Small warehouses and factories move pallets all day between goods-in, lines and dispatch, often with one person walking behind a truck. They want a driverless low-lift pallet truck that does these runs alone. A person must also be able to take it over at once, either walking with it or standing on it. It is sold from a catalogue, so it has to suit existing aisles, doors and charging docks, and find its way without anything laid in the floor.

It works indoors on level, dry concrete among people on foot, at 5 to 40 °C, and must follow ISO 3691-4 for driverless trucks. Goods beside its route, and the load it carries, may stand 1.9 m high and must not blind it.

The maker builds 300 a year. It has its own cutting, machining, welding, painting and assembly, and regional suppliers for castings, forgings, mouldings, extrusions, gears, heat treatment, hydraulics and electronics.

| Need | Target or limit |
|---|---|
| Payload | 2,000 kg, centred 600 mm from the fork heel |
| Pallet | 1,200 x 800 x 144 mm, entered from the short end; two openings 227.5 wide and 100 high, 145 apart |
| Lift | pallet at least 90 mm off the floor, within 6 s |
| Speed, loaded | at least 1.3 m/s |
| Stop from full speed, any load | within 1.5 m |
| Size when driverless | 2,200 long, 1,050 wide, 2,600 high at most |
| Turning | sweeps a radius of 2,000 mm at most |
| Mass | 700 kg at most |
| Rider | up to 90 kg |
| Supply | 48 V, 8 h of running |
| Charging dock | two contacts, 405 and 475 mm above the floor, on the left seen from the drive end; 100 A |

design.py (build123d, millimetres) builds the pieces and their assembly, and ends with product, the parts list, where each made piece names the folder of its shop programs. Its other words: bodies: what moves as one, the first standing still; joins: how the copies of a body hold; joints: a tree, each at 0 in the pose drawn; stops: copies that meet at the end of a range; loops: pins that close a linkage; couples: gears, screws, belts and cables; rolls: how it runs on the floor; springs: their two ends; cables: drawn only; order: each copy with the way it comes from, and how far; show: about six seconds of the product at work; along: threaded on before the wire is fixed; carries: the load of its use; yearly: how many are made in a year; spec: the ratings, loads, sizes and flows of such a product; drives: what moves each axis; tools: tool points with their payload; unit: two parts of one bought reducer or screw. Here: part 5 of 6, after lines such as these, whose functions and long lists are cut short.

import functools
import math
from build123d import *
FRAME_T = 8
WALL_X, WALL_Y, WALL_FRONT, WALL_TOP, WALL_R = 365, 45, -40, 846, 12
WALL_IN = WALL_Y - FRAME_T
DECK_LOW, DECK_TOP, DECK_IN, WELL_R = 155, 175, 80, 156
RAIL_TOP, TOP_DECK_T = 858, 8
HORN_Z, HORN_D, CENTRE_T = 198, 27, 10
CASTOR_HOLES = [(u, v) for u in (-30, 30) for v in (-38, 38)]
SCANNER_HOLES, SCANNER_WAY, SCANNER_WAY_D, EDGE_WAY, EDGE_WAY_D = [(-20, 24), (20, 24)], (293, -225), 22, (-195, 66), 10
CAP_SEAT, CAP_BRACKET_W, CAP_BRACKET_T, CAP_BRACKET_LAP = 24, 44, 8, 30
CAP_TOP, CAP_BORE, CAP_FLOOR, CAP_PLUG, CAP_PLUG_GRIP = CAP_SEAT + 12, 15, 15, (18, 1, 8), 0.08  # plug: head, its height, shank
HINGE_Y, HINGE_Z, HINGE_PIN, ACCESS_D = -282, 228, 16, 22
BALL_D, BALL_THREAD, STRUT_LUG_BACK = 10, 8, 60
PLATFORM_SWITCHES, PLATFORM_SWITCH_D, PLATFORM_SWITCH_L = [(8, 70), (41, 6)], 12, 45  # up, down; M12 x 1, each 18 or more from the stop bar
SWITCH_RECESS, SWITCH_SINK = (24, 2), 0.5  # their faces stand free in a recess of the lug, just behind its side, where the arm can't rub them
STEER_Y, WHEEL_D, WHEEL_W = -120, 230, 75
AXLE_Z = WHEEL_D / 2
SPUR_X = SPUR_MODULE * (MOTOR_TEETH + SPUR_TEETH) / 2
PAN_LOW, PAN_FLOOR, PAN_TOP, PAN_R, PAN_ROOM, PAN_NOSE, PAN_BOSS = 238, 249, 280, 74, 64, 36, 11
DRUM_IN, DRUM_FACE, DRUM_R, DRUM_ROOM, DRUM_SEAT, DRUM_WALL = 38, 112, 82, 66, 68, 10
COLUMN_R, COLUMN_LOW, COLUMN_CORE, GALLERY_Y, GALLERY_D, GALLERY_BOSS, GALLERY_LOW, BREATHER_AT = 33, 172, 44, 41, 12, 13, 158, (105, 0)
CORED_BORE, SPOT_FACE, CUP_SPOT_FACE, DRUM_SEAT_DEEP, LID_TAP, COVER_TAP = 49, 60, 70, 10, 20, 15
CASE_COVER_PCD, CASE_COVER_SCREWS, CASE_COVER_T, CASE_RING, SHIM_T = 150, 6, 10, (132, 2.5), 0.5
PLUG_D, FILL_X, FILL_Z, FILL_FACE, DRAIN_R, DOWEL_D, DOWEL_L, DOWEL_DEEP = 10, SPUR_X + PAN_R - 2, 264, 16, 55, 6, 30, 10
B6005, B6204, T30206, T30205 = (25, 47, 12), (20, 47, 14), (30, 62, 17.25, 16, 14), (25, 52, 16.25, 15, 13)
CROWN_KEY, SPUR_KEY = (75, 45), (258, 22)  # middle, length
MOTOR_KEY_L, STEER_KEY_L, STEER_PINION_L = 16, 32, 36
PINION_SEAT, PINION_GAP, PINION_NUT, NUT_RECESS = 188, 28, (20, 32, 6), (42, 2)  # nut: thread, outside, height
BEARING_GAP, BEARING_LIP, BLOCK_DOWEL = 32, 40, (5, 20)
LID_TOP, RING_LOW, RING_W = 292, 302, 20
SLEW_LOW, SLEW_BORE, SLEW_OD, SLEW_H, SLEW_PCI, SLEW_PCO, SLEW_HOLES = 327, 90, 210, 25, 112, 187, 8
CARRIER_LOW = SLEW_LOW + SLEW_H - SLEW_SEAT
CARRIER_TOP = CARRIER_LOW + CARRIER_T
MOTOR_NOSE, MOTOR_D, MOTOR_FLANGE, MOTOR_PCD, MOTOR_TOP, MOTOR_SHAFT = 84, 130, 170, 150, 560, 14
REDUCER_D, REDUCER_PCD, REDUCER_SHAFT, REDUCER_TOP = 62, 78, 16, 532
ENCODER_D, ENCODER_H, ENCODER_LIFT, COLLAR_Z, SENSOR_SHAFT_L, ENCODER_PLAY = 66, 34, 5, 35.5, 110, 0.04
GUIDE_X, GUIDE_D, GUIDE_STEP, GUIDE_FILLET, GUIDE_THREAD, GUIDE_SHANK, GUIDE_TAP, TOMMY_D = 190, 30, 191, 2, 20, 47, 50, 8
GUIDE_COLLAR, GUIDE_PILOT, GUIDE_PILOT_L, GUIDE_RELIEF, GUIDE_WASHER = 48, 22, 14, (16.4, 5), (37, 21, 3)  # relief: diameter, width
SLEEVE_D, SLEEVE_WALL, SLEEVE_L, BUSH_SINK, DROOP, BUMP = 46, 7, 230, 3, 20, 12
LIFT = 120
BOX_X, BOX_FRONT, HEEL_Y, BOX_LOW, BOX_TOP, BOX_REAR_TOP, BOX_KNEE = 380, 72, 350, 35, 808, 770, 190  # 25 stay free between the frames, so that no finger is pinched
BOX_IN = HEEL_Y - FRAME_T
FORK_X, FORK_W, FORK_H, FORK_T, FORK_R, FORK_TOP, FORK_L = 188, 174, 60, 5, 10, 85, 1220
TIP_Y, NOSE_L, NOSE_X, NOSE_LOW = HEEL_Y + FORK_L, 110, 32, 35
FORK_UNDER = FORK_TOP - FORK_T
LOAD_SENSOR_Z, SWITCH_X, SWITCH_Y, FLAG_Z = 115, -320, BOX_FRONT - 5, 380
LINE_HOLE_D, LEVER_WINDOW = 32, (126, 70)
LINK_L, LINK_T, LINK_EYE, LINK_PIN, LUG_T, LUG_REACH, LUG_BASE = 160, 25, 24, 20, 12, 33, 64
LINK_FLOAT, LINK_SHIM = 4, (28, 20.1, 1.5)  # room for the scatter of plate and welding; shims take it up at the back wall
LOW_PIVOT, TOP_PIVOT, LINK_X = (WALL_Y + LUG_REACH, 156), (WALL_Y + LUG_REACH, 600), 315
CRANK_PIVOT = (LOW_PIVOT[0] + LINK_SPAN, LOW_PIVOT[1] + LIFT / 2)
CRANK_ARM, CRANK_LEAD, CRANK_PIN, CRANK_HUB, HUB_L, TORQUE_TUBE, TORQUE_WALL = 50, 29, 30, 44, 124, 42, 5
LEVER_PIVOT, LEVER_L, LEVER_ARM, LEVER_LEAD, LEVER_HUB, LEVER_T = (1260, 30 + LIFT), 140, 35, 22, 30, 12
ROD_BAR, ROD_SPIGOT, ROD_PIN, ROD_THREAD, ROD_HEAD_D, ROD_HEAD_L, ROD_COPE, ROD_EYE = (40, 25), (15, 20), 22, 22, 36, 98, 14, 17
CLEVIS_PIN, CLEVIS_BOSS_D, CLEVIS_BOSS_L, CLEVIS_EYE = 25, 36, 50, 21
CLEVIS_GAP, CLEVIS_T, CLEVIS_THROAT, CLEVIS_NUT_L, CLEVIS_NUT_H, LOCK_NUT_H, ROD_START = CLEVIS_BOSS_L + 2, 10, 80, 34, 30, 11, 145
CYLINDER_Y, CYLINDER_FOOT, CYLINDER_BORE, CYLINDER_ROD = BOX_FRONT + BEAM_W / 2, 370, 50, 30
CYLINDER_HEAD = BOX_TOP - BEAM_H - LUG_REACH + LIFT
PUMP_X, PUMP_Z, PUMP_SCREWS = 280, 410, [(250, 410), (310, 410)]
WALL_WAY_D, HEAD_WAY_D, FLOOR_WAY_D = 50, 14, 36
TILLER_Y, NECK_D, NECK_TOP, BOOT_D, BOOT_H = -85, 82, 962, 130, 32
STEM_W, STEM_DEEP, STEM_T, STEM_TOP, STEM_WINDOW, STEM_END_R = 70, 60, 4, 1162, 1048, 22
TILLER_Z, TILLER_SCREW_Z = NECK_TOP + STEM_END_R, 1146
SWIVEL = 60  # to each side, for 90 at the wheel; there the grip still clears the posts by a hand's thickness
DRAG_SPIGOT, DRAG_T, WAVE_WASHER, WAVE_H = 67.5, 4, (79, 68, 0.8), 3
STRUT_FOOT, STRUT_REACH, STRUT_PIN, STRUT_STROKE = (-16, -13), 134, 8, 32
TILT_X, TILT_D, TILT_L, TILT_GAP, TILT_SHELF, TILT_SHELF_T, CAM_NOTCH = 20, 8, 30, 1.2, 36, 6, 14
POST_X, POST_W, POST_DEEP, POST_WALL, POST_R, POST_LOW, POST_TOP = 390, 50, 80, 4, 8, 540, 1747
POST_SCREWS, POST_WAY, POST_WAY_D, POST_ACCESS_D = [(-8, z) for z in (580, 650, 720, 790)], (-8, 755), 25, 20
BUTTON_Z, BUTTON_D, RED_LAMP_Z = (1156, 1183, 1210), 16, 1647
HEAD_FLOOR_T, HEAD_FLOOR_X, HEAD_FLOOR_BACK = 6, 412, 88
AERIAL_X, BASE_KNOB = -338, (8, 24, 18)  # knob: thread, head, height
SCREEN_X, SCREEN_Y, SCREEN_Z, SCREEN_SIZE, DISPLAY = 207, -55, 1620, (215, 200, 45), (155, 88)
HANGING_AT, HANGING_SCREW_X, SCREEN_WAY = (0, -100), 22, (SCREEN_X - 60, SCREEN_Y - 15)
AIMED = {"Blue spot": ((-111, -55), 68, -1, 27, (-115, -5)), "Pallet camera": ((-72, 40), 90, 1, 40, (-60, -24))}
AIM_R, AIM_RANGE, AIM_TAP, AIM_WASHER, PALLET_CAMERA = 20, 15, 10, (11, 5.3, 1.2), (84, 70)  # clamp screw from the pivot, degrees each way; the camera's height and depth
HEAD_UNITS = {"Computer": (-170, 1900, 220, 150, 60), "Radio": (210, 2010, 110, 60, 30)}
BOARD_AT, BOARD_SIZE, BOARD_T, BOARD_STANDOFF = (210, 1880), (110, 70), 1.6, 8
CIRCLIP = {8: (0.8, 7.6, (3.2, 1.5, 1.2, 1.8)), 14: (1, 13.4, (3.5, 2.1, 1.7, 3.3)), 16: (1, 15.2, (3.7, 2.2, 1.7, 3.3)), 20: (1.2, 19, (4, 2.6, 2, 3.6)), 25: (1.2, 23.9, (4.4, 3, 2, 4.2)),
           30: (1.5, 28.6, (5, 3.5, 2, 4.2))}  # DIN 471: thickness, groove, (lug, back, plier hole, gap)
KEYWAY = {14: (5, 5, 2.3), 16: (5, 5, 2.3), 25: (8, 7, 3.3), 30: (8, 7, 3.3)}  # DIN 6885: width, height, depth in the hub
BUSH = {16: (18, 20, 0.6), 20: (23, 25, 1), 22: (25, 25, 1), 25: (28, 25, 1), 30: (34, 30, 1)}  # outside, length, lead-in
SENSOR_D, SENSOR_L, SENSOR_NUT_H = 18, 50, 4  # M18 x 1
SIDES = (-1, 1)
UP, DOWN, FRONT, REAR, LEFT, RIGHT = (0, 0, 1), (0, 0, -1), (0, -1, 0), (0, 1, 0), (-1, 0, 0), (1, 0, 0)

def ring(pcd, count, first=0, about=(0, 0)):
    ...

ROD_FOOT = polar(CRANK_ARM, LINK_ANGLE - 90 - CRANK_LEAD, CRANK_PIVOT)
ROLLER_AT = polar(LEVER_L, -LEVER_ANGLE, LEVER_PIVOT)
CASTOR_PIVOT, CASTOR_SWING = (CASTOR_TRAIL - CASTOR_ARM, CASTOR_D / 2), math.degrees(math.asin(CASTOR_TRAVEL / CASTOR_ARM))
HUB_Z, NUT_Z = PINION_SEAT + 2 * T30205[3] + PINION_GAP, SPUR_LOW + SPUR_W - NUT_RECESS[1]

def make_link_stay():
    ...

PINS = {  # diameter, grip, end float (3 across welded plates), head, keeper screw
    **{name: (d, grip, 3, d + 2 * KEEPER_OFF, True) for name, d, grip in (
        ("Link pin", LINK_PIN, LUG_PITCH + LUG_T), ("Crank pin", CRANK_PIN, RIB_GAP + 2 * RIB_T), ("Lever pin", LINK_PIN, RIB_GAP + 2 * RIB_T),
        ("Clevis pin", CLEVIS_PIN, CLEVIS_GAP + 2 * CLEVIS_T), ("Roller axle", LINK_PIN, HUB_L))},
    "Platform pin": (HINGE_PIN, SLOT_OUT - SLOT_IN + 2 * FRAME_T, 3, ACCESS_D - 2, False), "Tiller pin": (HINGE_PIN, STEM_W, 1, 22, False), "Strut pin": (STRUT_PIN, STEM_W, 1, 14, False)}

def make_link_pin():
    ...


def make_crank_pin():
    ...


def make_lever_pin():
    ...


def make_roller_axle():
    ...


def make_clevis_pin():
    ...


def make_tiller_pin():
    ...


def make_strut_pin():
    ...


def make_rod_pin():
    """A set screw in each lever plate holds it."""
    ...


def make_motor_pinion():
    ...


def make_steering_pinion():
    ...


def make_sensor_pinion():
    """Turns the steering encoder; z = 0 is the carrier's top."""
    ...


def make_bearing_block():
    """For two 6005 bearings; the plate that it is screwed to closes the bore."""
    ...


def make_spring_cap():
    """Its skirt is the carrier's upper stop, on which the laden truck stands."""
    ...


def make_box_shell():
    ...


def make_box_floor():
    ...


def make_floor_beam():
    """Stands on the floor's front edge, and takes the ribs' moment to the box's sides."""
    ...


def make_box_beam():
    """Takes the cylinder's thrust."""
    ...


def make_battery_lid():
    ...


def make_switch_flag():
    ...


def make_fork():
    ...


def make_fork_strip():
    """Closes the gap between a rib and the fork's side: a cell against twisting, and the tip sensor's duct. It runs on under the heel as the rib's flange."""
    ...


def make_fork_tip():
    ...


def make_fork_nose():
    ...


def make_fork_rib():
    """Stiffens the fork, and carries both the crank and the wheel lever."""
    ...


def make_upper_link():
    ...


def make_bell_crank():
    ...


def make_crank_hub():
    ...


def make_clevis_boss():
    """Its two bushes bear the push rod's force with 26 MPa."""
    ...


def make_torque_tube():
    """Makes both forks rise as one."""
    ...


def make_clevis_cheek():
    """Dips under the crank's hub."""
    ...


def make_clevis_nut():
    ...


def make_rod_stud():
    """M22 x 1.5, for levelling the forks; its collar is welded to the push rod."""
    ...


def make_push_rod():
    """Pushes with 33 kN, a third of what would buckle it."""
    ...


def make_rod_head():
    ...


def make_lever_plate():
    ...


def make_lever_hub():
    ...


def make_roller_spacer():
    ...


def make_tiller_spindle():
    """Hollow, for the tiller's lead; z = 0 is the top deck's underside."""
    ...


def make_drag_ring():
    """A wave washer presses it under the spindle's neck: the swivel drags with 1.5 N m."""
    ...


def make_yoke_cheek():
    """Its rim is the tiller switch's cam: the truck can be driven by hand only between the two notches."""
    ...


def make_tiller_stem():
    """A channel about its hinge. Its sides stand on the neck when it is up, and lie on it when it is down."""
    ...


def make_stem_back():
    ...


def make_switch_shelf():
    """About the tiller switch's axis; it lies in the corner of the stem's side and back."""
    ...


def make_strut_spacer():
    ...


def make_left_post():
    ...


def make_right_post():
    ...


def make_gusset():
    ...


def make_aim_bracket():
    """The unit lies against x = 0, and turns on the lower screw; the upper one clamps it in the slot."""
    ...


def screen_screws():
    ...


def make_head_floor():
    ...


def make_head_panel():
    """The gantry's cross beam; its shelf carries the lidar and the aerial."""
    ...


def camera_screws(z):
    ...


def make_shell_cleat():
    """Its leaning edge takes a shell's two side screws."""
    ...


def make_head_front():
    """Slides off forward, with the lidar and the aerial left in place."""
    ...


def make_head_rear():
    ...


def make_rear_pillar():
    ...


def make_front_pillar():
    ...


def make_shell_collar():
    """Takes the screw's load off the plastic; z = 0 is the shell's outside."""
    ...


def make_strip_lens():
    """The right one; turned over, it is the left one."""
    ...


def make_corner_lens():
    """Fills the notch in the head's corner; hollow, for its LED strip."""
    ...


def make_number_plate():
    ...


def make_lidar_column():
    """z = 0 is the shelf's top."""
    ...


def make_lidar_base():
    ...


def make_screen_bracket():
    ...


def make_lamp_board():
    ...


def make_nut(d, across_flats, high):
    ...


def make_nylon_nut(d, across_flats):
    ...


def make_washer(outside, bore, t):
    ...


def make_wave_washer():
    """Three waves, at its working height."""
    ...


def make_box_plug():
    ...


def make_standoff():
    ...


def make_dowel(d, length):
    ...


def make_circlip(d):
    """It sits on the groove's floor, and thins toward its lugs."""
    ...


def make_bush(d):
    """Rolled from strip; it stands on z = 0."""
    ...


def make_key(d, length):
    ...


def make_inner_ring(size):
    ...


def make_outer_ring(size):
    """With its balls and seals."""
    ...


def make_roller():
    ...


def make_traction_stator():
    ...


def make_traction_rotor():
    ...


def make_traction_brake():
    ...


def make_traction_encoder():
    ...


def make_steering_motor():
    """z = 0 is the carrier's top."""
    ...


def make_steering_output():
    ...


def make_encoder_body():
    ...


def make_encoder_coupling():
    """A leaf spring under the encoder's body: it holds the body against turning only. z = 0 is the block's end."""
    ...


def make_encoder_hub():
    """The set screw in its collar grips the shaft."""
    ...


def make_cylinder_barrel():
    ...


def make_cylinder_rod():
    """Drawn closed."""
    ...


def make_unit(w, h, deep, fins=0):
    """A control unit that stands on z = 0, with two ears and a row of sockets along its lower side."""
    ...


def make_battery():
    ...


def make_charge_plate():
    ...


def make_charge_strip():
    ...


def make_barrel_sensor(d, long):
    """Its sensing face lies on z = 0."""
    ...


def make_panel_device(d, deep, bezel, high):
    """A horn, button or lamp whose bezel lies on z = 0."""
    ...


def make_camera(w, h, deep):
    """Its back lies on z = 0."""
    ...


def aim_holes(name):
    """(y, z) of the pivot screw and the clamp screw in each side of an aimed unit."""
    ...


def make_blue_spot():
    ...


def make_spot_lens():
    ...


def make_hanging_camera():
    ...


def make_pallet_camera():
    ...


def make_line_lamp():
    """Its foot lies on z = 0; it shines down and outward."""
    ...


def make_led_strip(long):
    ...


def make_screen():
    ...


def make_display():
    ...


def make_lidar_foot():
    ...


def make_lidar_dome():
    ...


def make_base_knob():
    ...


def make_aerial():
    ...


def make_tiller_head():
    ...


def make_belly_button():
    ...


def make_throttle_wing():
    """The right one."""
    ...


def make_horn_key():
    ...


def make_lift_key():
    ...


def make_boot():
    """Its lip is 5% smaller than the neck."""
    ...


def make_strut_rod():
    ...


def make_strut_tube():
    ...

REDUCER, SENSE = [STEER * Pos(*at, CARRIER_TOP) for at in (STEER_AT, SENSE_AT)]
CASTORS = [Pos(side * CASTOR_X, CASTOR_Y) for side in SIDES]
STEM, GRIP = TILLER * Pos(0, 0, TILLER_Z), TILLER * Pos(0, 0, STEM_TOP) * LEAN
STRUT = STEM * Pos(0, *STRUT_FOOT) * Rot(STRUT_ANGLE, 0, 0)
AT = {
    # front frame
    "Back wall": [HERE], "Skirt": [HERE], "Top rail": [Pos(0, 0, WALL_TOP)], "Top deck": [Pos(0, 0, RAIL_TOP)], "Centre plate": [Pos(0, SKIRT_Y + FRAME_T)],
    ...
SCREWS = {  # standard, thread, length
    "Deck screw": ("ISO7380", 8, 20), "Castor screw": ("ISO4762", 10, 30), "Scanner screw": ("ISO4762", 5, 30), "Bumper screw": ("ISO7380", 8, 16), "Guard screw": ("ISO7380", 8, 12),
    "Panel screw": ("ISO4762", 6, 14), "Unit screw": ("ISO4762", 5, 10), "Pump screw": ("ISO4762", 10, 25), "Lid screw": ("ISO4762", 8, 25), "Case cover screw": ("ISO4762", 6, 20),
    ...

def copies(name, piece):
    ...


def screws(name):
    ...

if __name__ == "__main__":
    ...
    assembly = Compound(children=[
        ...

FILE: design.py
        *copies("Spring cap", make_spring_cap()),  # Spring cap
        *screws("Spring cap screw"),  # Spring cap screw
        *copies("Traction stator", make_traction_stator()),  # Traction stator
        *copies("Traction rotor", make_traction_rotor()),  # Traction rotor
        *copies("Traction brake", make_traction_brake()),  # Traction brake
        *copies("Traction encoder", make_traction_encoder()),  # Traction encoder
        *copies("Motor pinion", make_motor_pinion()),  # Motor pinion
        *copies("Motor key", make_key(MOTOR_SHAFT, MOTOR_KEY_L)),  # Motor key
        *copies("Motor circlip", make_circlip(MOTOR_SHAFT)),  # Motor circlip
        *screws("Motor screw"),  # Motor screw
        *copies("Steering motor", make_steering_motor()),  # Steering motor
        *copies("Steering output", make_steering_output()),  # Steering output
        *copies("Steering pinion", make_steering_pinion()),  # Steering pinion
        *copies("Steering key", make_key(REDUCER_SHAFT, STEER_KEY_L)),  # Steering key
        *copies("Steering circlip", make_circlip(REDUCER_SHAFT)),  # Steering circlip
        *screws("Reducer screw"),  # Reducer screw
        *copies("Sensor pinion", make_sensor_pinion()),  # Sensor pinion
        *copies("Bearing block", make_bearing_block()),  # Bearing block
        *copies("Block dowel", make_dowel(*BLOCK_DOWEL)),  # Block dowel
        *screws("Steering block screw"),  # Steering block screw
        *screws("Tiller block screw"),  # Tiller block screw
        *copies("Encoder", make_encoder_body()),  # Encoder
        *copies("Encoder hub", make_encoder_hub()),  # Encoder hub
        *copies("Encoder coupling", make_encoder_coupling()),  # Encoder coupling
        *screws("Collar screw"),  # Collar screw
        *screws("Encoder screw"),  # Encoder screw
        *copies("Box shell", make_box_shell()),  # Box shell
        *copies("Box floor", make_box_floor()),  # Box floor
        *copies("Floor beam", make_floor_beam()),  # Floor beam
        *copies("Box beam", make_box_beam()),  # Box beam
        *copies("Battery lid", make_battery_lid()),  # Battery lid
        *copies("Switch flag", make_switch_flag()),  # Switch flag
        *copies("Link stay", make_link_stay()),  # Link stay
        *screws("Battery lid screw"),  # Battery lid screw
        *copies("Fork", make_fork()),  # Fork
        *copies("Fork rib", make_fork_rib()),  # Fork rib
        *copies("Fork strip", make_fork_strip()),  # Fork strip
        *copies("Fork tip", make_fork_tip()),  # Fork tip
        *copies("Fork nose", make_fork_nose()),  # Fork nose
        *copies("Tip sensor", make_barrel_sensor(SENSOR_D, SENSOR_L)),  # Tip sensor
        *copies("Load sensor", make_barrel_sensor(SENSOR_D, SENSOR_L)),  # Load sensor
        *copies("Sensor nut", make_nut(SENSOR_D, 24, SENSOR_NUT_H)),  # Sensor nut
        *copies("Battery", make_battery()),  # Battery
        *screws("Battery screw"),  # Battery screw
        *copies("Charge plate", make_charge_plate()),  # Charge plate
        *copies("Charge strip", make_charge_strip()),  # Charge strip
        *screws("Charge screw"),  # Charge screw
        *copies("Box plug", make_box_plug()),  # Box plug
        *copies("Cylinder barrel", make_cylinder_barrel()),  # Cylinder barrel
        *copies("Cylinder rod", make_cylinder_rod()),  # Cylinder rod
        *copies("Upper link", make_upper_link()),  # Upper link
        *copies("Bell crank", make_bell_crank()),  # Bell crank
        *copies("Link bush", make_bush(LINK_PIN)),  # Link bush
        *copies("Link pin", make_link_pin()),  # Link pin
        *copies("Link pin circlip", make_circlip(PINS["Link pin"][0])),  # Link pin circlip
        *screws("Link pin keeper"),  # Link pin keeper
        *copies("Link shim", make_washer(*LINK_SHIM)),  # Link shim
        *copies("Crank hub", make_crank_hub()),  # Crank hub
        *copies("Torque tube", make_torque_tube()),  # Torque tube
        *copies("Crank bush", make_bush(CRANK_PIN)),  # Crank bush
        *copies("Crank pin", make_crank_pin()),  # Crank pin
        *copies("Crank pin circlip", make_circlip(PINS["Crank pin"][0])),  # Crank pin circlip
        *screws("Crank pin keeper"),  # Crank pin keeper
        *copies("Clevis boss", make_clevis_boss()),  # Clevis boss
        *copies("Clevis bush", make_bush(CLEVIS_PIN)),  # Clevis bush
        *copies("Clevis pin", make_clevis_pin()),  # Clevis pin
        *copies("Clevis pin circlip", make_circlip(PINS["Clevis pin"][0])),  # Clevis pin circlip
        *screws("Clevis pin keeper"),  # Clevis pin keeper
        *copies("Clevis cheek", make_clevis_cheek()),  # Clevis cheek
        *copies("Clevis nut", make_clevis_nut()),  # Clevis nut
        *copies("Lock nut", make_nut(ROD_THREAD, 32, LOCK_NUT_H)),  # Lock nut
        *copies("Rod stud", make_rod_stud()),  # Rod stud
        *copies("Push rod", make_push_rod()),  # Push rod
        *copies("Rod head", make_rod_head()),  # Rod head
        *copies("Rod bush", make_bush(ROD_PIN)),  # Rod bush
        *copies("Rod pin", make_rod_pin()),  # Rod pin
        *copies("Lever plate", make_lever_plate()),  # Lever plate
        *screws("Rod pin screw"),  # Rod pin screw
        *copies("Lever hub", make_lever_hub()),  # Lever hub
        *copies("Lever bush", make_bush(LINK_PIN)),  # Lever bush
        *copies("Lever pin", make_lever_pin()),  # Lever pin
        *copies("Lever pin circlip", make_circlip(PINS["Lever pin"][0])),  # Lever pin circlip
        *screws("Lever pin keeper"),  # Lever pin keeper
        *copies("Roller", make_roller()),  # Roller
        *copies("Roller spacer", make_roller_spacer()),  # Roller spacer
        *copies("Roller bearing inner", make_inner_ring(B6204)),  # Roller bearing inner
        *copies("Roller bearing outer", make_outer_ring(B6204)),  # Roller bearing outer
        *copies("Roller axle", make_roller_axle()),  # Roller axle
        *copies("Roller axle circlip", make_circlip(PINS["Roller axle"][0])),  # Roller axle circlip
        *screws("Roller axle keeper"),  # Roller axle keeper
        *copies("Tiller spindle", make_tiller_spindle()),  # Tiller spindle
        *copies("Swivel stop pin", make_dowel(8, 24)),  # Swivel stop pin
        *copies("Wave washer", make_wave_washer()),  # Wave washer
        *copies("Drag ring", make_drag_ring()),  # Drag ring
        *copies("Boot", make_boot()),  # Boot
        *copies("Yoke cheek", make_yoke_cheek()),  # Yoke cheek
        *copies("Yoke bush", make_bush(HINGE_PIN)),  # Yoke bush
        *copies("Yoke pin", make_dowel(STRUT_PIN, 60)),  # Yoke pin
        *copies("Tiller stem", make_tiller_stem()),  # Tiller stem
        *copies("Stem back", make_stem_back()),  # Stem back
        *copies("Tiller pin", make_tiller_pin()),  # Tiller pin
        *copies("Tiller pin circlip", make_circlip(PINS["Tiller pin"][0])),  # Tiller pin circlip
        *copies("Strut pin", make_strut_pin()),  # Strut pin
        *copies("Strut pin circlip", make_circlip(PINS["Strut pin"][0])),  # Strut pin circlip
        *copies("Strut spacer", make_strut_spacer()),  # Strut spacer
        *copies("Switch shelf", make_switch_shelf()),  # Switch shelf
        *copies("Tiller switch", make_barrel_sensor(TILT_D, TILT_L)),  # Tiller switch
        *copies("Switch nut", make_nut(TILT_D, 13, 4)),  # Switch nut
        *copies("Strut rod", make_strut_rod()),  # Strut rod
        *copies("Strut tube", make_strut_tube()),  # Strut tube
        *copies("Tiller head", make_tiller_head()),  # Tiller head
        *copies("Belly button", make_belly_button()),  # Belly button
        *copies("Horn key", make_horn_key()),  # Horn key
        *copies("Throttle wing", make_throttle_wing()),  # Throttle wing
        *copies("Lift key", make_lift_key()),  # Lift key
        *screws("Tiller screw"),  # Tiller screw
        *copies("Left post", make_left_post()),  # Left post
        *copies("Right post", make_right_post()),  # Right post
        *copies("Head floor", make_head_floor()),  # Head floor
        *copies("Head panel", make_head_panel()),  # Head panel
        *copies("Gusset", make_gusset()),  # Gusset
        *screws("Post screw"),  # Post screw
        *copies("Post nut", make_nylon_nut(12, 18)),  # Post nut
        *copies("Post button", make_panel_device(BUTTON_D, 24, 19, 2)),  # Post button
        *copies("Red lamp", make_panel_device(BUTTON_D, 24, 19, 6)),  # Red lamp
        *copies("Line lamp", make_line_lamp()),  # Line lamp
        *screws("Line lamp screw"),  # Line lamp screw
        *copies("Blue spot", make_blue_spot()),  # Blue spot
        *copies("Hanging camera", make_hanging_camera()),  # Hanging camera
        *copies("Pallet camera", make_pallet_camera()),  # Pallet camera
        *copies("Spot lens", make_spot_lens()),  # Spot lens
        *screws("Hanger screw"),  # Hanger screw
        *copies("Aim bracket", make_aim_bracket()),  # Aim bracket
        *screws("Aim bracket screw"),  # Aim bracket screw
        *copies("Aim washer", make_washer(*AIM_WASHER)),  # Aim washer
        *screws("Aim screw"),  # Aim screw
        *screws("Bracket screw"),  # Bracket screw
        *copies("Screen bracket", make_screen_bracket()),  # Screen bracket
        *copies("Screen", make_screen()),  # Screen
        *copies("Display", make_display()),  # Display
        *screws("Screen screw"),  # Screen screw
        *copies("Computer", make_unit(*HEAD_UNITS["Computer"][2:], fins=16)),  # Computer
        *copies("Radio", make_unit(*HEAD_UNITS["Radio"][2:])),  # Radio
        *screws("Head unit screw"),  # Head unit screw
        *copies("Board standoff", make_standoff()),  # Board standoff
        *copies("Lamp board", make_lamp_board()),  # Lamp board
        *screws("Board screw"),  # Board screw
        *copies("Head front", make_head_front()),  # Head front
        *copies("Head rear", make_head_rear()),  # Head rear
        *copies("Shell collar", make_shell_collar()),  # Shell collar
        *screws("Shell screw"),  # Shell screw
        *copies("Shell cleat", make_shell_cleat()),  # Shell cleat
        *screws("Side screw"),  # Side screw
        *copies("Rear pillar", make_rear_pillar()),  # Rear pillar
        *copies("Front pillar", make_front_pillar()),  # Front pillar
        *screws("Pillar screw"),  # Pillar screw
        *copies("Strip lens", make_strip_lens()),  # Strip lens
        *copies("Corner lens", make_corner_lens()),  # Corner lens
        *copies("Number plate", make_number_plate()),  # Number plate
        *copies("White LED strip", make_led_strip(150)),  # White LED strip
        *copies("Green LED strip", make_led_strip(50)),  # Green LED strip
        *copies("Slim camera", make_camera(115, 25, 12)),  # Slim camera
        *copies("Depth camera", make_camera(150, 50, 45)),  # Depth camera
        *copies("Large washer", make_washer(12, 4.3, 1)),  # Large washer
        *screws("Camera screw"),  # Camera screw
        *copies("Lidar column", make_lidar_column()),  # Lidar column
        *screws("Column screw"),  # Column screw
        *copies("Lidar base", make_lidar_base()),  # Lidar base
        *screws("Base screw"),  # Base screw
        *copies("Base knob", make_base_knob()),  # Base knob
        *copies("Lidar foot", make_lidar_foot()),  # Lidar foot
        *copies("Lidar dome", make_lidar_dome()),  # Lidar dome
        *screws("Lidar screw"),  # Lidar screw
        *copies("Aerial", make_aerial()),  # Aerial
    ])


# ======== The product
def every(*names):
    return [f"{name}-{k + 1}" for name in names for k in range(len(AT[name]))]


def some(name, *numbers):
    return [f"{name}-{k}" for k in numbers]


def half(side, *names):
    """The left (0) or right (1) half of each piece's copies."""
    return [copy for name in names for copy in every(name)[side * len(AT[name]) // 2:(side + 1) * len(AT[name]) // 2]]


def place(copy):
    name, _, number = copy.rpartition("-")
    return AT[name][int(number) - 1]


def spot(at, x=0, y=0, z=0):
    return [round(v, 3) for v in (at * Pos(x, y, z)).position]


def thread(d, start, end, pitch=None, male=False):
    return {"male": male, "d": d, "pitch": pitch or {3: 0.5, 4: 0.7, 5: 0.8, 6: 1, 8: 1.25, 10: 1.5, 12: 1.75}[d], "from": list(start), "to": list(end)}


def tapped(d, spots, start, end):
    return [thread(d, (*at, start), (*at, end)) for at in spots]


def made(material, finish, *names, **more):
    return {name: {"folder": name.lower().replace(" ", "_"), "material": material, "finish": finish, **more} for name in names}


def bought(what, material, finish, grams=None, **more):
    return {"bought": what, "material": material, "finish": finish, **({"grams": grams} if grams else {}), **more}


S235, S355, C45, GEAR_STEEL, ALUMINIUM = "mild steel S235", "structural steel S355", "steel C45", "alloy steel 42CrMo4", "aluminium 6061-T6"
GREY, BLACK, ORANGE, ZINC, BRIGHT = "#474d55 paint", "#1c1e22 paint", "#f04a16 paint", "zinc steel", "blackened steel"
BLACK_PLASTIC, YELLOW_PLASTIC = "#17181b plastic", "#f2c412 plastic"
TRACTION = "AC servo traction motor 48 V 1.5 kW 3000 rpm, with two-stage spring brake 6 and 16 N m 24 V and two-channel encoder"
STEERING = "servo gear motor 48 V 400 W 3000 rpm with planetary reducer 50:1"

BEVEL_SET = "spiral bevel reducer gear set 6:1, 7 and 42 teeth, module 3"
SLEWING = "sealed four-point slewing bearing 90 x 210 x 25"
CASTOR = "spring-loaded swivel castor 100 x 50 polyurethane, 400 kg, yields from 1.1 kN at 44 N/mm, travel 24"
RAM = "single-acting hydraulic cylinder 50/30 x 120, eyes for 20 mm pins, 180 bar"
STRUT_NAME = "gas spring with eyes 8/18, stroke 32, length 149, 500 N"
LIFTER = "damped gas spring 8/18, stroke 45, length 211, 600 N, ball sockets and M8 studs"
TILLER_HEAD = "CAN tiller head 24 V with throttle, belly switch, horn and lift keys"
ENCODER = "multi-turn absolute encoder 24 V CANopen, 4096 turns, hollow shaft 25 with set-screw collar and stator coupling"
STOP = "emergency stop button 22 mm for panels to 8 mm, mushroom head, two NC channels 24 V 3 A"
LIDAR, SCREEN, SPOT, CHARGE = "navigation lidar 360 degrees 24 V 10 W", "touch panel 7 inch 24 V 8 W", "blue LED spot lamp 24 V 6 W", "charging contact plate 100 A, two poles"
PLATED_SCREWS = ("Bumper screw", "Guard screw", "Line lamp screw", "Side screw")
PANEL_THREAD = [thread(22, (0, 0, -16), (0, 0, 0), 1.5, True)]
BUTTON_THREAD = [thread(BUTTON_D, (0, 0, -24), (0, 0, 0), 1, True)]
SENSOR_THREAD = [thread(SENSOR_D, (0, 0, -0.8 * SENSOR_L), (0, 0, 0), 1, True)]
HANGING_THREADS = tapped(5, [(side * HANGING_SCREW_X, 0) for side in SIDES], 0, -10)


def aim_threads(name):
    half = AIMED[name][1] / 2
    return [thread(5, (side * half, *at), (side * (half - AIM_TAP), *at)) for side in SIDES for at in aim_holes(name)]


def circlip(d):
    t, floor, _ = CIRCLIP[d]
    return bought(f"shaft circlip DIN 471 {d} x {t}, groove {floor} x {t + 0.1:.1f}", "spring steel", BRIGHT, flexible=True)


def bush(d):
    return bought(f"wrapped composite bush {d} x {BUSH[d][0]} x {BUSH[d][1]}", "mild steel strip with sintered bronze and PTFE lining", "tin-plated steel")


def grommet(hole, wall):
    return bought(f"open cable grommet, hole {hole}, wall {wall}", "rubber EPDM", "black rubber")


def key(d, length):
    return bought(f"parallel key DIN 6885 A {KEYWAY[d][0]} x {KEYWAY[d][1]} x {length}", C45, "steel")


PIECES = {
    **made(S355, GREY, "Back wall", threads=[thread(SENSOR_D, (SWITCH_X, WALL_Y, z), (SWITCH_X, WALL_IN, z), 1) for z in (FLAG_Z, FLAG_Z + LIFT)]),
    **made(S355, GREY, "Box shell", threads=[thread(SENSOR_D, (0, HEEL_Y, LOAD_SENSOR_Z), (0, BOX_IN, LOAD_SENSOR_Z), 1)]),
    **made(S355, GREY, "Fork nose", threads=[thread(SENSOR_D, (0, NOSE_L, (NOSE_LOW + FORK_UNDER) / 2), (0, NOSE_L - FORK_T, (NOSE_LOW + FORK_UNDER) / 2), 1)]),
    **made(S235, GREY, "Top rail", "Centre plate", "Side deck", "Cover lug", "Hinge lug", "Stop bar", "Switch flag", "Guide sleeve", "Bumper strap", "Tiller stem", "Stem back"),
    **made(S235, GREY, "Case lid", threads=[thread(PLUG_D, (*BREATHER_AT, LID_TOP - PAN_TOP), (*BREATHER_AT, 0), 1)]),
    **made(S235, GREY, "Strut lug", threads=[thread(PLATFORM_SWITCH_D, (-FRAME_T / 2, *at), (FRAME_T / 2 - SWITCH_RECESS[1], *at), 1) for at in PLATFORM_SWITCHES]),
    **made(S235, GREY, "Switch shelf", threads=[thread(TILT_D, (0, 0, TILT_SHELF_T), (0, 0, 0), 1)]),
    **made(S235, GREY, "Cover bracket", threads=tapped(8, [(0, 0)], 0, -CAP_BRACKET_T)),
    **made(S235, BLACK, "Head panel", "Platform tread", "Bumper plate", "Bumper rail", "Scanner guard", "Guard cap", "Left post", "Right post", "Gusset", "Head floor", "Screen bracket"),
    **made(S235, BLACK, "Aim bracket", "Scanner sill", "Shell cleat"),
    **made(S235, ORANGE, "Platform skin", "Platform rim", "Battery lid"), **made(S355, ORANGE, "Platform arm", "Inner platform arm"),
    **made(S355, GREY, "Skirt", "Wall rib", "Carrier", "Box floor", "Floor beam", "Box beam", "Link lug", "Cylinder lug", "Link stay", "Fork", "Fork strip", "Fork tip", "Fork rib", "Tiller spindle", "Yoke cheek"),
    **made(S355, BLACK, "Top deck", "Upper link", "Bell crank", "Crank hub", "Clevis boss", "Torque tube", "Clevis cheek", "Push rod", "Rod head", "Lever plate", "Lever hub"),
    **made(S355, BLACK, "Clevis nut", threads=[thread(ROD_THREAD, (0, CLEVIS_NUT_L, 0), (0, 0, 0), 1.5)]),
    **made(S355, BLACK, "Rod stud", threads=[thread(ROD_THREAD, (0, 0, 14), (0, 0, 58), 1.5, True)]),
    **made(GEAR_STEEL, BRIGHT, "Link pin", "Crank pin", "Lever pin", "Clevis pin", "Roller axle", "Rod pin"), **made(C45, ZINC, "Platform pin", "Tiller pin", "Strut pin", "Spring cap"),
    **made(GEAR_STEEL, "chrome", "Guide rod", threads=[thread(GUIDE_THREAD, (0, 0, -GUIDE_SHANK), (0, 0, -GUIDE_PILOT_L - GUIDE_RELIEF[1]), 2.5, True)]),
    **made(C45, BRIGHT, "Crown spacer", "Pinion spacer", "Bearing spacer", "Shaft washer", "Roller spacer", "Shell collar"), **made("steel DC01", BRIGHT, "Cup shim"),
    **made(C45, BRIGHT, "Case cover", threads=[thread(PLUG_D, (0, -DRAIN_R, DRUM_FACE + CASE_COVER_T), (0, -DRAIN_R, DRUM_FACE - DRUM_SEAT_DEEP + 1), 1)]),
    **made(GEAR_STEEL, BRIGHT, "Wheel shaft", "Motor pinion", "Spur wheel", "Steering ring", "Steering pinion", "Sensor pinion"),
    **made("ductile iron", GREY, "Gear case", threads=[thread(PLUG_D, (FILL_X, 0, FILL_Z), (SPUR_X + PAN_ROOM, 0, FILL_Z), 1)]), **made("spring steel", BLACK, "Drive spring"),
    **made(ALUMINIUM, "aluminium", "Control panel", "Bearing block", "Rear pillar", "Front pillar"), **made(ALUMINIUM, BLACK, "Lidar column", "Lidar base"),
    **made(ALUMINIUM, ORANGE, "Cover cap"),
    **made("ABS", "#f04a16 plastic", "Front cover"), **made("ABS", "#23272d plastic", "Head front", "Head rear"), **made("ABS", "#f2f2f2 plastic", "Number plate"),
    **made("acrylic", "#ffffff plastic", "Strip lens"), **made("resin", "#4dff8f plastic", "Corner lens"), **made("acetal (POM)", BLACK_PLASTIC, "Strut spacer", "Drag ring"), **made("FR4", "green", "Lamp board"),
    **{name: {"bought": f"{standard} M{d}x{length}", **({"finish": ZINC} if name in PLATED_SCREWS else {})} for name, (standard, d, length) in SCREWS.items()},
    **{name + " circlip": circlip(d) for name, (d, *_) in PINS.items()},
    "Shaft circlip": circlip(B6005[0]), "Motor circlip": circlip(MOTOR_SHAFT), "Steering circlip": circlip(REDUCER_SHAFT),
    "Bore circlip": bought("bore circlip DIN 472 52 x 2, groove 55 x 2.15", "spring steel", BRIGHT, flexible=True),
    "Guide bush": bush(GUIDE_D), "Link bush": bush(LINK_PIN), "Crank bush": bush(CRANK_PIN), "Clevis bush": bush(CLEVIS_PIN), "Rod bush": bush(ROD_PIN), "Lever bush": bush(LINK_PIN), "Yoke bush": bush(HINGE_PIN),
    "Crown key": key(T30206[0], CROWN_KEY[1]), "Spur key": key(T30205[0], SPUR_KEY[1]), "Motor key": key(MOTOR_SHAFT, MOTOR_KEY_L), "Steering key": key(REDUCER_SHAFT, STEER_KEY_L),
    **{f"{name} bearing {race}": {"bought": f"BEARING {number}"} for name, number in (("Shaft", 6005), ("Roller", 6204)) for race in ("inner", "outer")},
    **{f"{name} {race}": bought(f"taper roller bearing {number}, {size[0]} x {size[1]} x {size[2]}", "bearing steel 100Cr6", "ground steel")
       for name, number, size in (("Inner", 30206, T30206), ("Outer", 30205, T30205), ("Pinion", 30205, T30205)) for race in ("cup", "cone")},
    "Wheel seal": bought("radial shaft seal 40 x 55 x 8", "rubber NBR", "black rubber"), "Motor seal": bought("radial shaft seal 35 x 47 x 7", "rubber NBR", "black rubber"),
    "Case O ring": {"bought": f"ORING {CASE_RING[0]}x{CASE_RING[1]}"}, "Wear washer": {"bought": "ISO7089 M12"}, "Block dowel": {"bought": "ISO2338 {}x{}".format(*BLOCK_DOWEL)},
    "Pinion shim": bought("shim ring DIN 988 25 x 35 x 0.5", "spring steel", "steel"), "Link shim": bought("shim ring DIN 988 20 x 28 x 1.5", "spring steel", "steel"),
    "Pinion nut": bought("self-locking slotted bearing nut M20 x 1, 32 x 6", "steel", "steel", threads=[thread(PINION_NUT[0], (0, 0, 0), (0, 0, PINION_NUT[2]), 1)]),
    "Breather": bought("gearbox breather M10 x 1 with sintered filter", "brass", "brass", threads=[thread(PLUG_D, (0, 0, 0), (0, 0, -8), 1, True)]),
    "Wave washer": bought("wave spring washer for bearing 6208, {} x {} x {}, 200 N".format(*WAVE_WASHER), "spring steel", "steel", flexible=True),
    "Box plug": bought(f"blind grommet, hole {LINE_HOLE_D}, wall {FRAME_T}", "rubber EPDM", "#474d55 plastic"),
    "Cap plug": bought(f"push-in blanking plug, hole {CAP_BORE}", "LDPE", "#f04a16 plastic"),
    "Oil plug": bought("screw plug DIN908 M10x1, steel, hexagon socket 5", S235, ZINC, threads=[thread(PLUG_D, (0, 0, -1.5), (0, 0, -8), 1, True)]),
    "Plug ring": bought("flat sealing ring DIN 7603 10 x 14 x 1, copper, for M10", "copper, annealed", "copper"),
    "Post nut": {"bought": "ISO7040 M12"}, "Guide nut": {"bought": "ISO7040 M20"}, "Guide washer": {"bought": "ISO7089 M20"}, "Switch nut": {"bought": "ISO4035 M8x1"}, "Yoke pin": {"bought": "ISO2338 8x60"}, "Case dowel": {"bought": f"ISO2338 {DOWEL_D}x{DOWEL_L}"},
    "Swivel stop pin": bought("hardened dowel pin 8 m6 x 24, steel, ISO 8734", "hardened steel, 60 HRC", "ground steel"),
    "Aim washer": bought("conical spring washer DIN 6796 M5, 5.3 x 11 x 1.2, pressed flat", "spring steel", BRIGHT),
    "Large washer": bought("large washer ISO7093 M4, 12 x 1, zinc steel", "mild steel", ZINC),
    "Wall grommet": grommet(WALL_WAY_D, FRAME_T), "Head grommet": grommet(HEAD_WAY_D, HEAD_FLOOR_T), "Post grommet": grommet(POST_WAY_D, FRAME_T + POST_WALL),
    "Deck grommet": grommet(SCANNER_WAY_D, DECK_TOP - DECK_LOW), "Floor grommet": grommet(FLOOR_WAY_D, HEAD_FLOOR_T), "Edge grommet": grommet(EDGE_WAY_D, FRAME_T),
    "Lock nut": bought("thin hexagon nut M22 x 1.5", "steel", ZINC, threads=[thread(ROD_THREAD, (0, 0, 0), (0, 0, LOCK_NUT_H), 1.5)]),
    "Panel nut": bought("panel nut M22 x 1.5", "PA6", "grey plastic", threads=[thread(22, (0, 0, 0), (0, 0, 6), 1.5)]),
    "Sensor nut": bought("sensor lock nut M18 x 1", "brass", "nickel", threads=[thread(SENSOR_D, (0, 0, 0), (0, 0, SENSOR_NUT_H), 1)]),
    "Board standoff": bought("hexagon standoff M3 x 8, male and female", "brass", "brass", threads=[thread(3, (0, 0, -6), (0, 0, 0), male=True), thread(3, (0, 0, BOARD_STANDOFF), (0, 0, 2))]),
    "Platform switch nut": bought("sensor lock nut M12 x 1", "brass", "nickel", threads=[thread(PLATFORM_SWITCH_D, (0, 0, 0), (0, 0, SENSOR_NUT_H), 1)]),
    "Lifter rod": bought(LIFTER, "steel", "chrome", 50), "Lifter tube": bought(LIFTER, "steel", BLACK, 90),
    **{name: bought(LIFTER, "steel", ZINC, threads=[thread(BALL_THREAD, (0, 0, 0), (0, 0, -FRAME_T), male=True)]) for name in ("Lifter stud", "Lifter anchor")},
    "Drive wheel": bought("polyurethane drive wheel 230 x 75 on a steel centre, five holes", "polyurethane", "#b5372a plastic", 6500),
    "Roller": bought("polyurethane load roller 80 x 93 on a steel core", "polyurethane", "#b5372a plastic", 1000),
    "Castor plate": bought(CASTOR, "steel", ZINC, 1000, threads=tapped(10, CASTOR_HOLES, DECK_LOW, DECK_LOW - 12)), "Castor fork": bought(CASTOR, "steel", ZINC, 1900),
    "Castor arm": bought(CASTOR, "steel", ZINC, 750), "Castor spring": bought(CASTOR, "spring steel", BLACK, 190), "Castor wheel": bought(CASTOR, "polyurethane", BLACK_PLASTIC, 1300),
    "Crown wheel": bought(BEVEL_SET, "steel", "steel"), "Bevel pinion": bought(BEVEL_SET, "steel", "steel", threads=[thread(PINION_NUT[0], (0, 0, PAN_TOP - 1), (0, 0, NUT_Z - 1.5), 1, True)]),
    "Slewing inner": bought(SLEWING, "bearing steel", "ground steel"), "Slewing outer": bought(SLEWING, "bearing steel", "ground steel", threads=tapped(8, ring(SLEW_PCO, SLEW_HOLES, 22.5), SLEW_H, 1)),
    "Traction stator": bought(TRACTION, "aluminium", "aluminium", 10500), "Traction rotor": bought(TRACTION, "steel", "steel", 5000),
    "Traction brake": bought(TRACTION, "steel", ZINC, 3200), "Traction encoder": bought(TRACTION, "aluminium", BLACK, 200),
    "Steering motor": bought(STEERING, "aluminium", BLACK, 2700), "Steering output": bought(STEERING, "steel", "steel", 300),
    "Encoder": bought(ENCODER, "aluminium", "aluminium", 200), "Encoder hub": bought(ENCODER, "stainless steel", "steel", 90, threads=[thread(4, (0, 19, COLLAR_Z), (0, B6005[0] / 2, COLLAR_Z))]),
    "Encoder coupling": bought(ENCODER, "stainless spring steel 301", "steel", 5, flexible=True),
    "Cylinder barrel": bought(RAM, "steel", BLACK, 3600), "Cylinder rod": bought(RAM, "steel, hard chromed", "chrome", 2100),
    "Power pack": bought("hydraulic power pack 48 V 840 W, gear pump 1 cc, tank 0.7 l, with relay, pressure switch and check, relief and lowering valves", "aluminium", "#2c2f35 paint", 9500,
                         threads=[thread(10, (x - PUMP_X, 0, z - PUMP_Z), (x - PUMP_X, -20, z - PUMP_Z)) for x, z in PUMP_SCREWS]),
    "Battery": bought("lithium iron phosphate battery 51.2 V 106 Ah in a steel case, with BMS protection, 150 A fuse, thermistors, heater, keyed plugs and a switched charging port", "steel", "#27415e paint", 65000),
    "Charge plate": bought(CHARGE, "PA6", BLACK_PLASTIC, 550), "Charge strip": bought(CHARGE, "copper", "silver", 130),
    "Traction drive": bought("traction servo controller 48 V 120 A peak with safe torque off, 24 V logic supply and two brake outputs", "aluminium", BLACK, 1700),
    "Steering drive": bought("steering servo controller 48 V 30 A peak with safe torque off", "aluminium", BLACK, 500),
    "Safety controller": bought("two-channel safety and vehicle controller 24 V 6 W", "PC", YELLOW_PLASTIC, 600),
    "Converter": bought("DC converter 48 V to 24 V 300 W with remote-on input", "aluminium", "aluminium", 550), "Contactor": bought("main contactor 48 V 150 A with mirror contact, coil 24 V", "PBT", BLACK_PLASTIC, 600),
    "Buffer": bought("supercapacitor buffer module 24 V 12 A 800 J, with reverse blocking and power-fail output", "aluminium", "aluminium", 450),
    "Fuse block": bought("covered fuse block 48 V with negative bus, live bus (strip fuses 125 A and 15 A) and switched bus (100 A, 40 A and 30 A)", "PBT", "#b02020 plastic", 350),
    "Computer": bought("fanless navigation computer 24 V 35 W with network switch", "aluminium", "aluminium", 2200), "Radio": bought("5G and WLAN radio 24 V 6 W", "aluminium", "#2d5fa8 paint", 300),
    "Scanner": bought("safety laser scanner 275 degrees 24 V 4 W", "aluminium", "#14151c paint", 450, threads=tapped(5, SCANNER_HOLES, DECK_LOW, DECK_LOW - 12)),
    "Safety edge": bought("pressure-sensitive safety edge 30 x 50, 24 V, 8k2", "rubber EPDM", "black rubber", 900),
    "Horn": bought("panel horn 24 V 2 W, M27", "PA6", BLACK_PLASTIC, 40, threads=[thread(HORN_D, (0, 0, -26), (0, 0, 0), 1.5, True)]),
    "Lift switch": bought("inductive proximity sensor M18 24 V, range 8", "brass", "nickel", 50, threads=SENSOR_THREAD),
    "Platform switch": bought("inductive safety sensor M12 24 V, flush, range 4, two outputs", "brass", "nickel", 25, threads=[thread(PLATFORM_SWITCH_D, (0, 0, -0.8 * PLATFORM_SWITCH_L), (0, 0, 0), 1, True)]),
    "Tiller switch": bought("inductive proximity sensor M8 24 V, range 2", "stainless steel", "steel", 10, threads=[thread(TILT_D, (0, 0, -0.8 * TILT_L), (0, 0, 0), 1, True)]),
    **{name: bought("photoelectric sensor M18 24 V", "brass", "nickel", 50, threads=SENSOR_THREAD) for name in ("Tip sensor", "Load sensor")},
    "Stop button": bought(STOP, "PA6", BLACK_PLASTIC, 42, threads=PANEL_THREAD), "Stop button head": bought(STOP, "PA6", "#d0102a plastic", 14),
    "Key switch": bought("key switch 22 mm 48 V, two contacts", "PA6", BLACK_PLASTIC, 60, threads=PANEL_THREAD),
    "Post button": bought("metal push button 16 mm 24 V with potted flying lead", "stainless steel", "steel", 15, threads=BUTTON_THREAD), "Red lamp": bought("metal LED pilot lamp 16 mm 24 V 0.5 W with potted flying lead", "brass", "#ff3040 plastic", 15, threads=BUTTON_THREAD),
    "Line lamp": bought("blue LED line lamp 24 V 5 W", "aluminium", BLACK, 180),
    "Blue spot": bought(SPOT, "aluminium", BLACK, 300, threads=aim_threads("Blue spot")), "Spot lens": bought(SPOT, "PC", "#5a5cff plastic", 15),
    "Hanging camera": bought("downward 3D camera 24 V 4 W", "aluminium", "aluminium", 220, threads=HANGING_THREADS),
    "Pallet camera": bought("pallet and barcode camera 24 V 9 W", "aluminium", BLACK, 700, threads=aim_threads("Pallet camera")),
    "Slim camera": bought("stereo camera 24 V 3 W", "aluminium", BLACK, 70, threads=tapped(4, camera_screws(0), 0, 8)),
    "Depth camera": bought("depth camera 24 V 6 W", "aluminium", "#3a3d44 paint", 450, threads=tapped(4, camera_screws(0), 0, 8)),
    "White LED strip": bought("self-adhesive LED strip 24 V 2 W, white", "PET", "white plastic", 8), "Green LED strip": bought("self-adhesive LED strip 24 V 1 W, green", "PET", "white plastic", 3),
    "Screen": bought(SCREEN, "ABS", BLACK_PLASTIC, 1100, threads=[thread(4, (x - SCREEN_X, 0, z - SCREEN_Z), (x - SCREEN_X, -10, z - SCREEN_Z)) for x, z in screen_screws()]),
    "Display": bought(SCREEN, "glass", "#a9d4f5 plastic", 60),
    "Lidar foot": bought(LIDAR, "aluminium", "aluminium", 350), "Lidar dome": bought(LIDAR, "PC", "#15181a plastic", 600),
    "Base knob": bought("plastic knob 24 with M8 x 10 stud", "PA6", BLACK_PLASTIC, 12, threads=[thread(BASE_KNOB[0], (0, 0, 0), (0, 0, -10), male=True)]),
    "Aerial": bought("whip aerial 5G, M8 stud", "PA6", BLACK_PLASTIC, 25, threads=[thread(8, (0, 0, -10), (0, 0, 0), male=True)]),
    "Tiller head": bought(TILLER_HEAD, "PA6-GF30", BLACK_PLASTIC, 1300, threads=[thread(6, (side * 30.7, 0, TILLER_SCREW_Z - STEM_TOP), (side * 18, 0, TILLER_SCREW_Z - STEM_TOP)) for side in SIDES]),
    "Belly button": bought(TILLER_HEAD, "PA6", "#c8143c plastic", 60), "Horn key": bought(TILLER_HEAD, "PA6", YELLOW_PLASTIC, 10),
    "Throttle wing": bought(TILLER_HEAD, "PA6", YELLOW_PLASTIC, 30), "Lift key": bought(TILLER_HEAD, "PA6", "#2a2c31 plastic", 3),
    "Boot": bought("rubber gaiter 82 to 130", "rubber EPDM", "black rubber", 90),
    "Strut rod": bought(STRUT_NAME, "steel", "chrome", 35), "Strut tube": bought(STRUT_NAME, "steel", BLACK, 70),
}

HANDS = ((0, "left"), (1, "right"))
PLATFORM = every("Platform skin", "Platform tread", "Platform rim", "Platform arm", "Inner platform arm", "Lifter stud")
BODIES = {
    "frame": every("Back wall"),
    "platform": PLATFORM,
    "carrier": every("Carrier", "Carrier screw", "Guide sleeve", "Guide bush", "Slewing outer", "Traction stator", "Traction brake", "Traction encoder", "Motor screw", "Steering motor", "Reducer screw", "Steering block screw")
    + every("Block dowel") + half(0, "Bearing block", "Bearing spacer", "Shaft bearing outer", "Encoder", "Encoder coupling", "Encoder screw"),
    "gear case": every("Gear case", "Case lid", "Lid screw", "Case cover", "Case cover screw", "Wheel seal", "Motor seal", "Inner cup", "Outer cup", "Bore circlip", "Steering ring", "Slewing inner", "Ring screw")
    + every("Case dowel", "Case O ring", "Cup shim", "Oil plug", "Plug ring", "Breather", "Pinion cup"),
    "drive wheel": every("Wheel shaft", "Inner cone", "Outer cone", "Crown spacer", "Crown wheel", "Crown key", "Shaft washer", "Shaft screw", "Drive wheel", "Wheel screw"),
    "bevel shaft": every("Bevel pinion", "Pinion shim", "Pinion cone", "Pinion spacer", "Spur wheel", "Spur key", "Pinion nut"),
    "rotor": every("Traction rotor", "Motor pinion", "Motor key", "Motor circlip"),
    "steering shaft": every("Steering output", "Steering pinion", "Steering key", "Steering circlip"),
    "sensor shaft": every("Sensor pinion") + half(0, "Shaft circlip", "Encoder hub", "Collar screw", "Shaft bearing inner"),
    "crank": every("Bell crank", "Crank hub", "Torque tube", "Crank bush", "Clevis boss", "Clevis bush") + some("Link bush", 1, 2),
    "fork frame": every("Box shell", "Box floor", "Floor beam", "Box beam", "Fork strip", "Battery lid", "Battery lid screw", "Switch flag", "Link stay", "Fork", "Fork rib", "Fork tip", "Fork nose", "Tip sensor", "Load sensor", "Battery", "Battery screw",
                        "Charge plate", "Charge strip", "Charge screw", "Box plug", "Crank pin", "Crank pin circlip", "Crank pin keeper", "Lever pin", "Lever pin circlip", "Lever pin keeper")
    + some("Sensor nut", 3, 4, 5) + some("Link lug", 9, 10) + some("Link pin", 5, 6, 8) + some("Link pin circlip", 5, 6, 8) + some("Link pin keeper", 5, 6, 8),
    "barrel": every("Cylinder barrel"), "ram": every("Cylinder rod"),
    **{f"{hand} link": half(k, "Upper link") + some("Link bush", 3 + k, 5 + k) for k, hand in HANDS},
    **{f"{hand} rod": half(k, "Push rod", "Rod head", "Rod stud", "Rod bush", "Lock nut", "Clevis nut", "Clevis cheek", "Clevis pin", "Clevis pin circlip", "Clevis pin keeper") for k, hand in HANDS},
    **{f"{hand} lever": half(k, "Lever plate", "Lever hub", "Lever bush", "Rod pin", "Rod pin screw", "Roller axle", "Roller axle circlip", "Roller axle keeper", "Roller spacer", "Roller bearing inner") for k, hand in HANDS},
    **{f"{hand} roller": half(k, "Roller", "Roller bearing outer") for k, hand in HANDS},
    **{f"{hand} {body}": half(k, name) for k, hand in HANDS
       for body, name in (("castor", "Castor fork"), ("castor arm", "Castor arm"), ("castor wheel", "Castor wheel"), ("lifter rod", "Lifter rod"), ("lifter tube", "Lifter tube"))},
    "swivel": every("Tiller spindle", "Swivel stop pin", "Boot", "Yoke cheek", "Yoke bush", "Yoke pin") + half(1, "Shaft circlip", "Encoder hub", "Collar screw", "Shaft bearing inner"),
    "tiller": every("Tiller stem", "Stem back", "Tiller pin", "Tiller pin circlip", "Strut pin", "Strut pin circlip", "Strut spacer", "Tiller head", "Belly button", "Horn key", "Throttle wing", "Lift key", "Tiller screw",
                    "Switch shelf", "Tiller switch", "Switch nut"),
    "strut rod": every("Strut rod"), "strut tube": every("Strut tube"),
    "spot": every("Blue spot", "Spot lens") + half(0, "Aim screw", "Aim washer"), "pallet camera": every("Pallet camera") + half(1, "Aim screw", "Aim washer"),
}


def join(kind, these, those):
    """Each of these to its share of those, or several of these to one of those."""
    count = max(len(these), len(those))
    return [[these[k * len(these) // count], those[k * len(those) // count], kind] for k in range(count)]


def joined(kind, *pairs):
    return [row for a, b in pairs for row in join(kind, every(a), every(b))]


JOINS = [
    # MIG fillet welds; the long seams of bumper, ribs and strips are stitched
    *joined("weld", ("Skirt", "Back wall"), ("Top rail", "Back wall"), ("Cover bracket", "Top rail"), ("Side deck", "Back wall"), ("Side deck", "Skirt"), ("Hinge lug", "Side deck"), ("Centre plate", "Skirt"),
            ("Strut lug", "Side deck"), ("Strut lug", "Skirt"), ("Hinge lug", "Centre plate"), ("Wall rib", "Back wall"), ("Cylinder lug", "Back wall"),
            ("Cover lug", "Skirt"), ("Floor beam", "Box floor"), ("Floor beam", "Box shell"), ("Fork strip", "Fork rib"), ("Fork strip", "Fork"), ("Switch shelf", "Stem back"),
            ("Bumper rail", "Bumper plate"), ("Bumper strap", "Bumper plate"), ("Scanner sill", "Bumper plate"), ("Guard cap", "Scanner guard"), ("Guide sleeve", "Carrier"),
            ("Platform arm", "Platform skin"), ("Inner platform arm", "Platform skin"), ("Platform rim", "Platform skin"), ("Platform tread", "Platform rim"),
            ("Box floor", "Box shell"), ("Box beam", "Box shell"), ("Switch flag", "Box shell"), ("Link stay", "Box shell"), ("Fork", "Box shell"), ("Fork rib", "Fork"), ("Fork rib", "Box floor"), ("Fork rib", "Box shell"), ("Fork tip", "Fork"), ("Fork nose", "Fork tip"),
            ("Crank hub", "Bell crank"), ("Clevis boss", "Bell crank"), ("Torque tube", "Bell crank"), ("Clevis cheek", "Clevis nut"), ("Rod stud", "Push rod"), ("Rod head", "Push rod"), ("Lever plate", "Lever hub"),
            ("Yoke cheek", "Tiller spindle"), ("Stem back", "Tiller stem"), ("Left post", "Head floor"), ("Right post", "Head floor"), ("Head panel", "Head floor"), ("Gusset", "Head floor"), ("Shell cleat", "Head floor")),
    *join("weld", every("Link lug")[:8], every("Back wall")), *join("weld", some("Link lug", 9, 10), every("Box beam")), *join("weld", every("Gusset"), every("Left post", "Right post")),
    *(row for rib in every("Wall rib") for row in join("weld", every("Cylinder lug"), [rib])),
    *join("weld", some("Stop bar", 1, 4), every("Strut lug")), *join("weld", some("Stop bar", 2, 3), every("Hinge lug")),
    *joined("press", ("Guide bush", "Guide sleeve"), ("Crank bush", "Crank hub"), ("Clevis bush", "Clevis boss"), ("Rod bush", "Rod head"), ("Lever bush", "Lever hub"), ("Yoke bush", "Yoke cheek"), ("Yoke pin", "Yoke cheek"),
            ("Swivel stop pin", "Tiller spindle"), ("Roller bearing outer", "Roller"), ("Wheel seal", "Gear case"), ("Motor seal", "Case lid"), ("Inner cup", "Gear case"), ("Outer cup", "Case cover"),
            ("Inner cone", "Wheel shaft"), ("Outer cone", "Wheel shaft"), ("Case dowel", "Gear case"), ("Pinion cup", "Gear case"), ("Pinion cone", "Bevel pinion"), ("Block dowel", "Carrier")),
    *joined("press", ("Platform pin", "Strut lug"), ("Tiller pin", "Tiller stem"), ("Strut pin", "Tiller stem"), ("Cap plug", "Cover cap")),
    *joined("press", ("Boot", "Tiller spindle")),  # the rubber lip is stretched over the neck
    *join("press", every("Link bush"), every("Bell crank", "Upper link", "Upper link")),
    *join("press", every("Shaft bearing inner"), every("Sensor pinion", "Tiller spindle")),
    *joined("snap", *((name + " circlip", name) for name in PINS), ("Motor circlip", "Traction rotor"), ("Steering circlip", "Steering output"), ("Bore circlip", "Gear case")),
    *join("snap", every("Shaft circlip"), every("Sensor pinion", "Tiller spindle")),
    *joined("glue", ("Safety edge", "Bumper rail"), ("Strip lens", "Head front"), ("Corner lens", "Head front"), ("Number plate", "Head front"), ("White LED strip", "Strip lens"), ("Green LED strip", "Corner lens")),
    *joined("glue", ("Display", "Screen"), ("Charge strip", "Charge plate")),  # each comes fixed in its bought unit
]


def hinge(name, on, moves, at, axis=RIGHT, **more):
    return {"name": name, "type": "hinge", "on": on, "moves": moves, "at": list(at), "axis": list(axis), **more}


FORK_SIDES = [(hand, SIDES[k] * FORK_X) for k, hand in HANDS]
AIMS = ((0, "spot", "Blue spot"), (1, "pallet camera", "Pallet camera"))
JOINTS = [
    {"name": "suspension", "type": "slide", "on": "frame", "moves": "carrier", "at": [0, STEER_Y, CARRIER_LOW], "axis": UP, "range": [-DROOP, BUMP]},
    hinge("steering", "carrier", "gear case", (0, STEER_Y, SLEW_LOW), UP, range=[-90, 90]),
    hinge("traction", "gear case", "drive wheel", (0, STEER_Y, AXLE_Z)),
    hinge("bevel shaft", "gear case", "bevel shaft", (SPUR_X, STEER_Y, PINION_SEAT), UP),
    hinge("traction rotor", "gear case", "rotor", (0, STEER_Y, CARRIER_TOP), UP),
    hinge("steering shaft", "carrier", "steering shaft", spot(REDUCER), UP),
    hinge("sensor shaft", "carrier", "sensor shaft", spot(SENSE), UP),
    hinge("cylinder foot", "frame", "barrel", (0, CYLINDER_Y, CYLINDER_FOOT)),
    {"name": "lift", "type": "slide", "on": "barrel", "moves": "ram", "at": [0, CYLINDER_Y, CYLINDER_HEAD], "axis": UP, "range": [-LIFT, 0]},
    hinge("crank", "frame", "crank", (0, *LOW_PIVOT)),
    hinge("fork frame", "crank", "fork frame", (0, *CRANK_PIVOT)),
    *(hinge(f"{hand} link", "frame", f"{hand} link", (SIDES[k] * LINK_X, *TOP_PIVOT)) for k, hand in HANDS),
    *(hinge(f"{hand} rod", "crank", f"{hand} rod", (x, *ROD_FOOT)) for hand, x in FORK_SIDES),
    *(hinge(f"{hand} lever", "fork frame", f"{hand} lever", (x, *LEVER_PIVOT)) for hand, x in FORK_SIDES),
    *(hinge(f"{hand} roller", f"{hand} lever", f"{hand} roller", (x, *ROLLER_AT)) for hand, x in FORK_SIDES),
    *(hinge(f"{hand} castor", "frame", f"{hand} castor", spot(CASTORS[k], z=DECK_LOW), UP) for k, hand in HANDS),
    *(hinge(f"{hand} castor arm", f"{hand} castor", f"{hand} castor arm", spot(CASTORS[k], 0, *CASTOR_PIVOT), range=[0, CASTOR_SWING]) for k, hand in HANDS),
    *(hinge(f"{hand} castor wheel", f"{hand} castor arm", f"{hand} castor wheel", spot(AT["Castor wheel"][k])) for k, hand in HANDS),
    hinge("tiller swivel", "frame", "swivel", (0, TILLER_Y, RAIL_TOP), UP, range=[-SWIVEL, SWIVEL], holds_by=["Drag ring-1", "Tiller spindle-1"]),
    hinge("tiller", "swivel", "tiller", spot(STEM), range=[0, 90], holds_by="hand"),  # let go, it is stood up by its gas spring, with 9 N m against 5.5 of weight
    hinge("strut foot", "swivel", "strut rod", spot(STRUT)),
